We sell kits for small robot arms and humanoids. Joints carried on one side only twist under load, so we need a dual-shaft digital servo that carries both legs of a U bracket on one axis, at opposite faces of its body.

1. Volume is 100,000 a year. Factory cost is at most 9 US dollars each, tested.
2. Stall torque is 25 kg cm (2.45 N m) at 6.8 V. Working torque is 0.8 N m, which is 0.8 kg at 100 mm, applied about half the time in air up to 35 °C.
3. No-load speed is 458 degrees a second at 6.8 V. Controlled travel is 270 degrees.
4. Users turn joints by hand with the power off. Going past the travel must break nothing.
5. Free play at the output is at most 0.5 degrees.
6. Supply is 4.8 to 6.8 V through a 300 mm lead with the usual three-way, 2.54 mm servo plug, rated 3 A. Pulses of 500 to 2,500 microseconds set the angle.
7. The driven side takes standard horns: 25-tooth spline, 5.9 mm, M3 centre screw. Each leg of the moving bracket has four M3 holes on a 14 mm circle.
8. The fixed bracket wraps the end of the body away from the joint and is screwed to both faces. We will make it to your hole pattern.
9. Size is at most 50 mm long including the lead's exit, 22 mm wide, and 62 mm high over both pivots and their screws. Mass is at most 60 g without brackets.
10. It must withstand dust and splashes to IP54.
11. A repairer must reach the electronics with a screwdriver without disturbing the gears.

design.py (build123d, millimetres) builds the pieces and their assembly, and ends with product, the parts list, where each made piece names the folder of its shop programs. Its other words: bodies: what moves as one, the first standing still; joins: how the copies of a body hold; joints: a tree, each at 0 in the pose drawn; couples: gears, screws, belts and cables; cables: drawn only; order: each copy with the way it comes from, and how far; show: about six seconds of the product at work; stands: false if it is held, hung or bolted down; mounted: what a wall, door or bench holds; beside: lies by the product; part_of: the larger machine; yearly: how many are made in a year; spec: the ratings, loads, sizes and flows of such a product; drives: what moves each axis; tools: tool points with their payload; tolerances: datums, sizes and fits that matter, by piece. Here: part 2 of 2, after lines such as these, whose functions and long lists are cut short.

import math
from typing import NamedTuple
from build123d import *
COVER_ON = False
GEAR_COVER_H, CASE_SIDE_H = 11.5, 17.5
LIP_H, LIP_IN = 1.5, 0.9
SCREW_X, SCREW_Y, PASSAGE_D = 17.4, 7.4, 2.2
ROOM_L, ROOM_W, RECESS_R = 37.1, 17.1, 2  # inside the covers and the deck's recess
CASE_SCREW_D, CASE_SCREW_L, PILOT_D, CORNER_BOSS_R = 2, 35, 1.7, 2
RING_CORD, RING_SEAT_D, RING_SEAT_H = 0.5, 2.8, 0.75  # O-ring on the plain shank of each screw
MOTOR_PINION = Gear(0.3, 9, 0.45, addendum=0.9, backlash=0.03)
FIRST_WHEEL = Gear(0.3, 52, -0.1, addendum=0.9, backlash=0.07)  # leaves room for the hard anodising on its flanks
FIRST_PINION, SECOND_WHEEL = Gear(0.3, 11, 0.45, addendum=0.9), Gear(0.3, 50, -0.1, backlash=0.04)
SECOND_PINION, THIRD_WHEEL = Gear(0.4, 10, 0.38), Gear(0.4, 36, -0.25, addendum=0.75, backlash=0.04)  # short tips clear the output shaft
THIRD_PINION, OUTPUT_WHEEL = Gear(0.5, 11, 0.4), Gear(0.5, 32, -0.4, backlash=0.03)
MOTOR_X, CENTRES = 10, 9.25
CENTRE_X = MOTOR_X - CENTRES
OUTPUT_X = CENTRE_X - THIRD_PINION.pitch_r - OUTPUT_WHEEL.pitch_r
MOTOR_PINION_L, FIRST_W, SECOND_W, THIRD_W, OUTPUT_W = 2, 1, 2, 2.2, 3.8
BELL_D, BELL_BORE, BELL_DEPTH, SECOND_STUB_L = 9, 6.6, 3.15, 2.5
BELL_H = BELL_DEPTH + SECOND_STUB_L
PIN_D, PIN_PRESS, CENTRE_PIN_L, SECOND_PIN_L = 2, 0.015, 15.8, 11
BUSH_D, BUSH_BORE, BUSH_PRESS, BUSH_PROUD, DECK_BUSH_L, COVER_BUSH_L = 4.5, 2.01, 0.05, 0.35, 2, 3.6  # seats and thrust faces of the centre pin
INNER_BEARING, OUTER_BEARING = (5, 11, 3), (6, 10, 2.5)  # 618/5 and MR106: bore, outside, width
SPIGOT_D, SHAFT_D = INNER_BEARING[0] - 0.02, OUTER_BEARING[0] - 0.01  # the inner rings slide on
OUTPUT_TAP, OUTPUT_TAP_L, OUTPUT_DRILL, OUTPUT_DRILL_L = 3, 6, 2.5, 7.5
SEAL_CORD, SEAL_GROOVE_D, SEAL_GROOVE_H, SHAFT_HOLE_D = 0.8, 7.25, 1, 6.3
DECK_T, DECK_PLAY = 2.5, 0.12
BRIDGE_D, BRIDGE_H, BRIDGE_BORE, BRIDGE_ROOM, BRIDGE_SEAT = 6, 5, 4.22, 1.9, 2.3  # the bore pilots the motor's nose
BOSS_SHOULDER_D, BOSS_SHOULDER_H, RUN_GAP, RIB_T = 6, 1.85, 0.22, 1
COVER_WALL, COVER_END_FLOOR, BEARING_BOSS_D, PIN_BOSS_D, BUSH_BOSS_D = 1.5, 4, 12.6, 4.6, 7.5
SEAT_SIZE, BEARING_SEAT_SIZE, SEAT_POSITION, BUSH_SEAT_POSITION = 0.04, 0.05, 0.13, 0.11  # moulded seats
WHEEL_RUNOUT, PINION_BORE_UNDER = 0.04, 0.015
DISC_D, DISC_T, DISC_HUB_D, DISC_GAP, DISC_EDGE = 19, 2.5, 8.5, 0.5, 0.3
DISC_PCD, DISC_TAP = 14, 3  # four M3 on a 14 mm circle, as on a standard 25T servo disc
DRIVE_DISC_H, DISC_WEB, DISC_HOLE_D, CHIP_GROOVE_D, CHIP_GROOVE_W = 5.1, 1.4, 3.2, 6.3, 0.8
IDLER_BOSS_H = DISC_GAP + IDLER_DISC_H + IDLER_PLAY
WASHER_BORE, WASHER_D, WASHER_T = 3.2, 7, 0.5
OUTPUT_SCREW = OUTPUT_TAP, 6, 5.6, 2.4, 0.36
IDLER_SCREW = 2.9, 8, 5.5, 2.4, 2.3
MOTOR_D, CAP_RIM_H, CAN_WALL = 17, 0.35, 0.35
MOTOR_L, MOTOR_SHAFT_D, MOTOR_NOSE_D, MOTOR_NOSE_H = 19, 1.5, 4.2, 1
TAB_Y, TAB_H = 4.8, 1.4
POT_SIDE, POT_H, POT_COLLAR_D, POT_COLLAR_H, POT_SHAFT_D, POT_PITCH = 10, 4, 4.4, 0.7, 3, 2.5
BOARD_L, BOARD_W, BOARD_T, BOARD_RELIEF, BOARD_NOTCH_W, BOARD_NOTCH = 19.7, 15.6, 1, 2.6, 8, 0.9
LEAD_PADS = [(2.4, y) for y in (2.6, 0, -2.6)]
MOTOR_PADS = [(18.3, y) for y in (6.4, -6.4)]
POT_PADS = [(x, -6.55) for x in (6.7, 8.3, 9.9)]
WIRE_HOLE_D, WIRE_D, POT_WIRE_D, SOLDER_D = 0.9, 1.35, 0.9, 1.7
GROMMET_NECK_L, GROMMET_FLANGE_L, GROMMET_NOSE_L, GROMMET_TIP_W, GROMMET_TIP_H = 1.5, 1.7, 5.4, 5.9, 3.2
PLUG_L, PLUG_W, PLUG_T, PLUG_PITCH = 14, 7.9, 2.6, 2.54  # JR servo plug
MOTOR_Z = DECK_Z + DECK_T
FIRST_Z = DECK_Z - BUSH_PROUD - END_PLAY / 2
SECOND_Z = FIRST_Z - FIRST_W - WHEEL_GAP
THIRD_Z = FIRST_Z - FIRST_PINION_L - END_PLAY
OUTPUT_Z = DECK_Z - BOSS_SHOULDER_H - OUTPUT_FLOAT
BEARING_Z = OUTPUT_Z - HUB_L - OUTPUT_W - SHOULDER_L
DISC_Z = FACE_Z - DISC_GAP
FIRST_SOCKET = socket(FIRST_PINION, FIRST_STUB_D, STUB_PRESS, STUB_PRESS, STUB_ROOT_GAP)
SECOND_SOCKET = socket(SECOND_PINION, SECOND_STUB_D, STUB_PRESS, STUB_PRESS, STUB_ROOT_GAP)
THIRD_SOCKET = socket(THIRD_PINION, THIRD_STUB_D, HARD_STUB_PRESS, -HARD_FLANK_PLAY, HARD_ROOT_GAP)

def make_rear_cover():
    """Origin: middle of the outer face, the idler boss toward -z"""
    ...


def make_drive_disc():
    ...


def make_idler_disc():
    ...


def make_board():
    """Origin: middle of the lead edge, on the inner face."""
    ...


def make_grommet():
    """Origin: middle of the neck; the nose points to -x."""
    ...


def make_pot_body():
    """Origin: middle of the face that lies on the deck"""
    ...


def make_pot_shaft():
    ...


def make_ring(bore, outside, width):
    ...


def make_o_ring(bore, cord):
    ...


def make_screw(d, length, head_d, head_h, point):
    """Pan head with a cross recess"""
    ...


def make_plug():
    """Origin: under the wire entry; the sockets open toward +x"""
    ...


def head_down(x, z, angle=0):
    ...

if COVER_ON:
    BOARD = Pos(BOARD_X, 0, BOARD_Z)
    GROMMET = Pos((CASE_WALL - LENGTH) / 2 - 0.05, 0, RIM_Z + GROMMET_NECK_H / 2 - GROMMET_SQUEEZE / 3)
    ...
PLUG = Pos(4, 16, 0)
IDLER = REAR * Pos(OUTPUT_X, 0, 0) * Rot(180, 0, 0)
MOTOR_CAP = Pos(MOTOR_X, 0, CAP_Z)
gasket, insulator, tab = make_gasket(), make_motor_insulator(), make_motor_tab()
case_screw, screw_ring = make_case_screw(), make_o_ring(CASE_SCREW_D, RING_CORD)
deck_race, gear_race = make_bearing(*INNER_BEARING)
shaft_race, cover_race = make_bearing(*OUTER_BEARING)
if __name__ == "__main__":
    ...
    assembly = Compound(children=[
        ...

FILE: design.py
        head_down(OUTPUT_X, OUTPUT_Z) * gear_race,  # Deck bearing outer ring-1
        head_down(OUTPUT_X, BEARING_Z) * shaft_race,  # Cover bearing inner ring-1
        head_down(OUTPUT_X, BEARING_Z) * cover_race,  # Cover bearing outer ring-1
        Pos(OUTPUT_X, 0, BEARING_Z - OUTER_BEARING[2] - SEAL_GROOVE_H + SEAL_CORD / 2) * make_o_ring(OUTER_BEARING[0], SEAL_CORD),  # Output seal-1
        Pos(OUTPUT_X, 0, MOTOR_Z) * make_pot_body(),  # Potentiometer-1
        Pos(OUTPUT_X, 0, MOTOR_Z) * make_pot_shaft(),  # Potentiometer shaft-1
        head_down(OUTPUT_X, DISC_Z) * make_drive_disc(),  # Drive disc-1
        head_down(OUTPUT_X, DISC_Z - DRIVE_DISC_H) * make_screw(*OUTPUT_SCREW),  # Output screw-1
        BOARD * make_board(),  # Control board-1
        GROMMET * make_grommet(),  # Grommet-1
        PLUG * make_plug(),  # Plug-1
        REAR * make_rear_cover(),  # Rear cover-1
        REAR_GASKET * gasket,  # Gasket-2
        IDLER * Pos(0, 0, DISC_GAP) * make_idler_disc(),  # Idler disc-1
        IDLER * Pos(0, 0, IDLER_BOSS_H) * make_ring(WASHER_BORE, WASHER_D, WASHER_T),  # Idler washer-1
        IDLER * Pos(0, 0, IDLER_BOSS_H + WASHER_T) * make_screw(*IDLER_SCREW),  # Idler screw-1
        *[place * case_screw for place in SCREWS],  # Case screw
        *[place * Pos(0, 0, -RING_SEAT_H / 2) * screw_ring for place in SCREWS],  # Screw seal
    ])


def on(place, *point):
    return (place * Pos(*point)).position


def wire(d, finish, points):
    """A smooth wire through the points."""
    points = [Vector(p) for p in points]
    ways = [(points[min(k + 1, len(points) - 1)] - points[k]).normalized() + (points[k] - points[max(k - 1, 0)]).normalized() for k in range(1, len(points) - 1)]
    ways = [points[1] - points[0], *ways, points[-1] - points[-2]]
    return {"d": d, "finish": finish, "through": [["case", list(p), list(way.normalized())] for p, way in zip(points, ways)]}


def lead_wire(k, colour):
    """From the plug through the grommet, and back in a loop to its hole in the board. 90 mm of the 300 mm lead"""
    side, (x, y) = (1 - k) * WIRE_D, LEAD_PADS[k]
    tip = -GROMMET_NECK_L / 2 - GROMMET_NOSE_L
    return wire(WIRE_D, f"{colour} plastic", [
        on(PLUG, 0, (1 - k) * PLUG_PITCH, PLUG_T / 2), on(PLUG, -8, side, WIRE_D / 2 + 0.3), (-14, 15.5 + side, 1.2), (-21.5, 12.5 + side, 8), (-25, 7 + side, 24),
        on(GROMMET, tip - 4, side + 1, -4.5), on(GROMMET, tip, side, 0), on(GROMMET, GROMMET_NECK_L / 2 + GROMMET_FLANGE_L, side, 0),
        on(BOARD, x + 2.4, side + 1.6, 5), on(BOARD, x + 3.9, (side + y) / 2 + 0.7, 3.2), on(BOARD, x + 2, y, 1.9), on(BOARD, x, y, BOARD_T + 0.2)])


def motor_wire(pad, side, loop):
    return wire(WIRE_D, f"{RED} plastic", [on(BOARD, *pad, BOARD_T + 0.2), *[on(BOARD, *p) for p in loop], on(MOTOR_CAP, -5, side * 5.3, 1.8), on(MOTOR_CAP, -0.7, side * TAB_Y, TAB_H)])


def soldered_end(pad):
    """The stripped end of a wire in its bead of solder."""
    return wire(SOLDER_D, "chrome", [on(BOARD, *pad, BOARD_T - 0.1), on(BOARD, *pad, BOARD_T + 0.6)])


def pot_wire(k, terminal):
    x, y = POT_PADS[k]
    end = Vector(OUTPUT_X + POT_SIDE / 2 + 1, terminal * POT_PITCH, MOTOR_Z + POT_H - 0.3)
    return wire(POT_WIRE_D, f"{RED} plastic", [on(BOARD, x, y, 0), on(BOARD, x + 0.3, y + 0.2, -2.5), end + (-0.5, -1.5, 3.5), end])


MOTOR_NAME = f"brushed DC motor {MOTOR_D} x {MOTOR_L}, 6.8 V, 22000 rpm, 0.82 ohm, 13 mN m at 4.5 A"
POT_NAME = "servo potentiometer 5k, 330 degree track, turns endlessly, 10 x 10"
BLACK, RED = "#232325 plastic", "#f0281e"
HARD = "case-hardening steel 16MnCr5"
REAR_PARTS = ["Rear cover-1", "Gasket-2", "Idler disc-1", "Idler washer-1", "Idler screw-1"]
CASE_SCREWS, SCREW_SEALS = ([f"{name}-{k}" for k in range(1, 5)] for name in ("Case screw", "Screw seal"))
BELOW, ABOVE = [0, 0, -1], [0, 0, 1]


def hinge(name, x, z):
    return {"name": name, "type": "hinge", "on": "case", "moves": name, "at": [x, 0, z], "axis": [0, 0, 1]}


def mesh(follower, driver, pinion, wheel, between):
    return {"follows": follower, "drive": driver, "ratio": -wheel.teeth / pinion.teeth, "between": between}


def put(copies, way, travel):
    return {"put": copies, "from": way, "travel": travel}


def seat(point, size=SEAT_SIZE, position=SEAT_POSITION):
    return {"at": point, "size": [-size, size], "position": position}


def gear_seats(face, bush_seat, *others):
    """The other seats are placed from the face that lies on the case and from the seat of the centre bush."""
    return {"datums": [face, bush_seat], "features": [seat(bush_seat, position=BUSH_SEAT_POSITION), *others]}


def centred(hole, z):
    return {"features": [{"at": [hole[1], 0, z], "position": WHEEL_RUNOUT}]}


product = {
    "name": "Dual-shaft 25 kg cm digital servo",
    "yearly": 100000,
    "pieces": {
        "Middle case": {"folder": "middle_case", "material": "aluminium 6063-T6", "finish": "#b5122f anodised aluminium"},
        "Gear cover": {"folder": "gear_cover", "material": "PA6-GF30", "finish": BLACK},
        "Gear deck": {"folder": "gear_deck", "material": "PA6-GF30", "finish": BLACK},
        "Rear cover": {"folder": "rear_cover", "material": "PA6-GF30", "finish": BLACK},
        "Grommet": {"folder": "grommet", "material": "rubber EPDM", "finish": "black rubber"},
        "Motor pinion": {"folder": "motor_pinion", "material": "brass C360", "finish": "brass"},
        "First wheel": {"folder": "first_wheel", "material": "aluminium 7075-T6", "finish": "aluminium"},
        "First pinion": {"folder": "first_pinion", "material": HARD, "finish": "steel"},
        "Second wheel": {"folder": "second_wheel", "material": "brass C360", "finish": "brass"},
        "Second pinion": {"folder": "second_pinion", "material": HARD, "finish": "steel"},
        "Third wheel": {"folder": "third_wheel", "material": HARD, "finish": "steel"},
        "Third pinion": {"folder": "third_pinion", "material": HARD, "finish": "steel"},
        "Output gear": {"folder": "output_gear", "material": HARD, "finish": "steel"},
        "Deck bush": {"folder": "deck_bush", "material": "brass C360", "finish": "brass"},
        "Cover bush": {"folder": "cover_bush", "material": "brass C360", "finish": "brass"},
        "Drive disc": {"folder": "drive_disc", "material": "aluminium 6061-T6", "finish": "aluminium"},
        "Idler disc": {"folder": "idler_disc", "material": "aluminium 6061-T6", "finish": "aluminium"},
        "Control board": {"folder": "control_board", "material": "FR4", "finish": "#0f6b2e plastic"},
        "Motor": {"bought": MOTOR_NAME, "material": "steel", "finish": "zinc steel", "grams": 17.6},
        "Motor shaft": {"bought": MOTOR_NAME, "material": "steel", "finish": "steel", "grams": 0.33},
        "Motor insulator": {"bought": MOTOR_NAME, "material": "PA6", "finish": "dark grey plastic", "grams": 0.01},
        "Motor tab": {"bought": MOTOR_NAME, "material": "brass", "finish": "chrome", "grams": 0.025},
        "Potentiometer": {"bought": POT_NAME, "material": "PBT-GF30", "finish": "black plastic", "grams": 0.9},
        "Potentiometer shaft": {"bought": POT_NAME, "material": "acetal (POM)", "finish": "black plastic", "grams": 0.1},
        "Deck bearing inner ring": {"bought": "ball bearing 618/5 5x11x3", "finish": "steel", "grams": 0.4},
        "Deck bearing outer ring": {"bought": "ball bearing 618/5 5x11x3", "finish": "steel", "grams": 0.75},
        "Cover bearing inner ring": {"bought": "ball bearing MR106 6x10x2.5", "finish": "steel", "grams": 0.2},
        "Cover bearing outer ring": {"bought": "ball bearing MR106 6x10x2.5", "finish": "steel", "grams": 0.35},
        "Centre pin": {"bought": f"hardened pin {PIN_D}x{CENTRE_PIN_L}, needle roller DIN 5402, gauge 0/-2 um", "material": "bearing steel 100Cr6", "finish": "steel"},
        "Second pin": {"bought": f"hardened dowel pin {PIN_D}x{SECOND_PIN_L}", "material": "bearing steel 100Cr6", "finish": "steel"},
        "Output seal": {"bought": f"ORING {OUTER_BEARING[0]}x{SEAL_CORD}"},
        "Gasket": {"folder": "gasket", "material": "silicone", "finish": "black rubber"},
        "Screw seal": {"bought": f"ORING {CASE_SCREW_D}x{RING_CORD}"},
        "Case screw": {"bought": f"washer-head tapping screw for plastics {CASE_SCREW_D}x{CASE_SCREW_L}, cross recess, plain shank", "material": "steel", "finish": "blackened steel",
                       "threads": [{"male": True, "d": CASE_SCREW_D, "pitch": -0.9, "from": [0, 0, 10 - CASE_SCREW_L], "to": [0, 0, -CASE_SCREW_L]}]},
        "Output screw": {"bought": f"ISO7045 M{OUTPUT_TAP}x{OUTPUT_SCREW[1]}"},  # ordered with a locking patch
        "Idler screw": {"bought": f"TAPPING {IDLER_SCREW[0]}x{IDLER_SCREW[1]}"},
        "Idler washer": {"bought": "ISO7089 M3"},
        "Plug": {"bought": "servo lead plug JR, 3-way 2.54 mm, 3 A", "material": "PA6", "finish": "black plastic", "grams": 0.5},
    },
    # The seats of deck and cover set the gears' centres; each wheel is hobbed on its toothed hole.
    "tolerances": {
        "Gear deck": gear_seats(
            [MOTOR_X, ROOM_W / 4, DECK_T], [CENTRE_X, 0, DECK_BUSH_L / 2], seat([MOTOR_X, 0, BRIDGE_SEAT / 2 - BRIDGE_H]),
            seat([OUTPUT_X, SPIGOT_D / 2, -BOSS_SHOULDER_H - INNER_BEARING[2] / 2]), seat([MOTOR_X + BRIDGE_BORE / 2, 0, DECK_T - MOTOR_NOSE_H / 2])),
        "Gear cover": gear_seats(
            [SCREW_X - PASSAGE_D / 2, SCREW_Y - PASSAGE_D / 2, GEAR_COVER_H - LIP_H], [CENTRE_X, 0, 2 * COVER_WALL],
            seat([MOTOR_X, 0, 2 * COVER_WALL]), seat([OUTPUT_X, 0, 2 * COVER_WALL], BEARING_SEAT_SIZE)),
        "Motor pinion": {"features": [{"at": [0, 0, MOTOR_PINION_L / 2], "size": [-PINION_BORE_UNDER, 0]}]},
        "First wheel": centred(FIRST_SOCKET, FIRST_W / 2),
        "Second wheel": centred(SECOND_SOCKET, BELL_H - SECOND_STUB_L / 2),
        "Third wheel": centred(THIRD_SOCKET, THIRD_W / 2),
    },
    "bodies": {
        "case": ["Middle case-1"],
        "output": ["Output gear-1", "Drive disc-1", "Output screw-1", "Deck bearing outer ring-1", "Cover bearing inner ring-1", "Potentiometer shaft-1"],
        "third gear": ["Third wheel-1", "Third pinion-1"],
        "second gear": ["Second wheel-1", "Second pinion-1"],
        "first gear": ["First wheel-1", "First pinion-1"],
        "rotor": ["Motor shaft-1", "Motor pinion-1"],
        "idler": ["Idler disc-1"],
    },
    "joins": [
        ["Gear cover-1", "Middle case-1", "press"],  # its crush ribs locate it; in use the four case screws hold it
        ["Motor-1", "Middle case-1", "glue"],
        ["Potentiometer-1", "Gear deck-1", "glue"],
        ["Deck bush-1", "Gear deck-1", "press"],
        ["Cover bush-1", "Gear cover-1", "press"],
        ["Second pin-1", "Gear deck-1", "press"],  # a light push fit, shut in between blind seats
        ["Motor pinion-1", "Motor shaft-1", "press"],
        ["First pinion-1", "First wheel-1", "press"],
        ["Second pinion-1", "Second wheel-1", "press"],
        ["Third pinion-1", "Third wheel-1", "press"],
        ["Deck bearing outer ring-1", "Output gear-1", "press"],  # only the outer rings are pressed, so no fitting force passes the balls
        ["Cover bearing outer ring-1", "Gear cover-1", "press"],
    ],
    "joints": [
        {**hinge("output", OUTPUT_X, BEARING_Z), "range": [-135, 135]},  # the controller's range; unpowered, output and potentiometer turn all round without harm
        hinge("third gear", CENTRE_X, THIRD_Z),
        hinge("second gear", MOTOR_X, SECOND_Z - BELL_H),
        hinge("first gear", CENTRE_X, FIRST_Z),
        hinge("rotor", MOTOR_X, MOTOR_Z),
        {**hinge("idler", 0, 0), "at": list(on(IDLER, 0, 0, DISC_T))},
    ],
    "couples": [
        mesh("third gear", "output", THIRD_PINION, OUTPUT_WHEEL, ["Third pinion-1", "Output gear-1"]),
        mesh("second gear", "third gear", SECOND_PINION, THIRD_WHEEL, ["Second pinion-1", "Third wheel-1"]),
        mesh("first gear", "second gear", FIRST_PINION, SECOND_WHEEL, ["First pinion-1", "Second wheel-1"]),
        mesh("rotor", "first gear", MOTOR_PINION, FIRST_WHEEL, ["Motor pinion-1", "First wheel-1"]),
    ],
    # The controller holds the winding to 4.5 A: 13 mN m x 275 x 70% (greased train) = 2.5 N m stalled; 22000 rpm / 275 = 480 degrees a second, 22 of them for drag.
    # Stalled, winding and bridge (0.92 ohm) take 4.1 V, a duty of 61% at 6.8 V, so the supply gives 0.61 x 4.5 = 2.7 A.
    # At the rated 0.8 N m the winding carries 1.44 A and turns 1.7 W into heat, which the aluminium cradle leads off.
    "drives": [{"joint": "output", "by": ["Motor-1", "Motor shaft-1"], "rated": 0.8, "peak": 2.45, "speed": 458, "brake": False}],
    # The payload rides 100 mm out on the moving U bracket, which both discs carry.
    "tools": [{"on": "Drive disc-1", "at": [OUTPUT_X - 100, 0, DISC_Z - DISC_T], "payload_kg": 0.8}],
    # Supply rail: 4.8 to 6.8 V, 2.9 A at most, from the host through the 3 A plug, the red and the brown wire to J1.
    # Logic rail: 3.3 V, 6 mA, from regulator U2 on the board.
    # Command: 500 to 2500 us pulses, white wire to J1.3, through diode D1 to controller U1.
    # Motor: H-bridge Q3 to Q6 (5 A) with shunts R6 and R7, two red wires from J2 to its tabs.
    # Protection: by the shunts U1 holds the winding to 4.5 A and the lead (duty times winding current) to 2.9 A at any supply voltage;
    # it cuts the current to 1 A after 2 s of stall, and stops the motor above 55 C. Whenever it stops the motor, the bridge shorts the winding.
    # Potentiometer: 3.3 V, ground and wiper, three thin wires from RV1; the wiper goes to U1's converter, and R8 pulls it low off the track.
    # No brake, fan or stop input: the host cuts the supply.
    "cables": [
        lead_wire(0, "#6b2f26"),
        lead_wire(1, RED),
        lead_wire(2, "#dcdcdc"),
        motor_wire(MOTOR_PADS[1], 1, [(17.6, -6.2, 2.8), (15.2, -4.3, 4.4), (14.6, -1.7, 5.2), (15.6, 0.7, 5.5), (18.2, 2.6, 5.2)]),
        motor_wire(MOTOR_PADS[0], -1, [(18.2, 4.6, 2.5), (16, 1.1, 3.6), (15.7, -1.5, 3.7), (16.8, -4, 3.8)]),
        pot_wire(0, -1),
        pot_wire(1, 1),
        pot_wire(2, 0),
        *[soldered_end(pad) for pad in LEAD_PADS + MOTOR_PADS],
    ],
    "order": [
        {"group": "first", "steps": [{"put": ["First wheel-1"]}, put(["First pinion-1"], BELOW, 5)]},
        {"group": "second", "steps": [{"put": ["Second wheel-1"]}, put(["Second pinion-1"], BELOW, 5)]},
        {"group": "third", "steps": [{"put": ["Third wheel-1"]}, put(["Third pinion-1"], ABOVE, 5)]},
        {"group": "motor", "steps": [
            {"put": ["Motor-1", "Motor shaft-1", "Motor insulator-1", "Motor insulator-2", "Motor tab-1", "Motor tab-2"]},
            put(["Motor pinion-1"], BELOW, 5)]},
        {"group": "output", "steps": [{"put": ["Output gear-1"]}, put(["Deck bearing inner ring-1", "Deck bearing outer ring-1"], ABOVE, 5)]},
        {"group": "deck", "steps": [
            {"put": ["Gear deck-1"]},
            put(["Deck bush-1"], BELOW, 5),
            put(["Potentiometer-1", "Potentiometer shaft-1"], ABOVE, 14),
            {"put": ["@first"], "path": [[0, -12, 0], [0, 0, -10]]},
            put(["Centre pin-1", "Second pin-1"], BELOW, 10)]},
        {"group": "cover", "steps": [
            {"put": ["Gear cover-1"]},
            put(["Cover bush-1"], ABOVE, 14),
            put(["Output seal-1"], ABOVE, 14),
            put(["Cover bearing inner ring-1", "Cover bearing outer ring-1"], ABOVE, 14)]},
        {"put": ["Middle case-1"]},
        put(["@deck"], BELOW, 22),
        put(["@motor"], ABOVE, 22),
        # Pins, bores, teeth and the output seal are packed with 0.2 g of lithium grease with PTFE as the gears go in.
        put(["@output"], BELOW, 14),
        put(["@second"], BELOW, 14),
        put(["@third"], BELOW, 14),
        put(["Gasket-1"], BELOW, 18),
        put(["@cover"], BELOW, 18),
        put(["Drive disc-1"], BELOW, 6),
        put(["Output screw-1"], BELOW, 8),
        put(["Gasket-2"], ABOVE, 12),  # round the lip before the lead is laid over it
        put(["Control board-1"], ABOVE, 15),
        put(["Grommet-1"], ABOVE, 10),
        put(["Plug-1"], [0, 1, 0], 10),
        put(["Rear cover-1"], ABOVE, 15),
        *[{"group": screw, "steps": [{"put": [screw]}, put([seal], list(on(place, 0, 0, -1) - place.position), CASE_SCREW_L + 1)]} for screw, seal, place in zip(CASE_SCREWS, SCREW_SEALS, SCREWS)],
        *[put([f"@{screw}"], ABOVE, CASE_SCREW_L + 2) for screw in CASE_SCREWS],
        put(["Idler disc-1"], ABOVE, 6),
        put(["Idler washer-1"], ABOVE, 3),
        put(["Idler screw-1"], ABOVE, 8),
    ],
    "show": [
        {"move": {"output": 135}, "seconds": 1.5},
        {"move": {"output": -135}, "seconds": 2.5},
        {"move": {"output": 60}, "seconds": 1.2},
        {"move": {"output": 0}, "seconds": 0.8},
    ],
    "stands": False,
    "mounted": ["Gear cover-1"],
    "part_of": "robot arm",
    "beside": [] if COVER_ON else REAR_PARTS + CASE_SCREWS + SCREW_SEALS,
    "spec": {"grams": 60, "volts": 6.8, "mates": [["Drive disc-1", f"PCD {DISC_PCD}"]], "loads": [{"joint": "output", "newton_metres": 2.45}]},
}
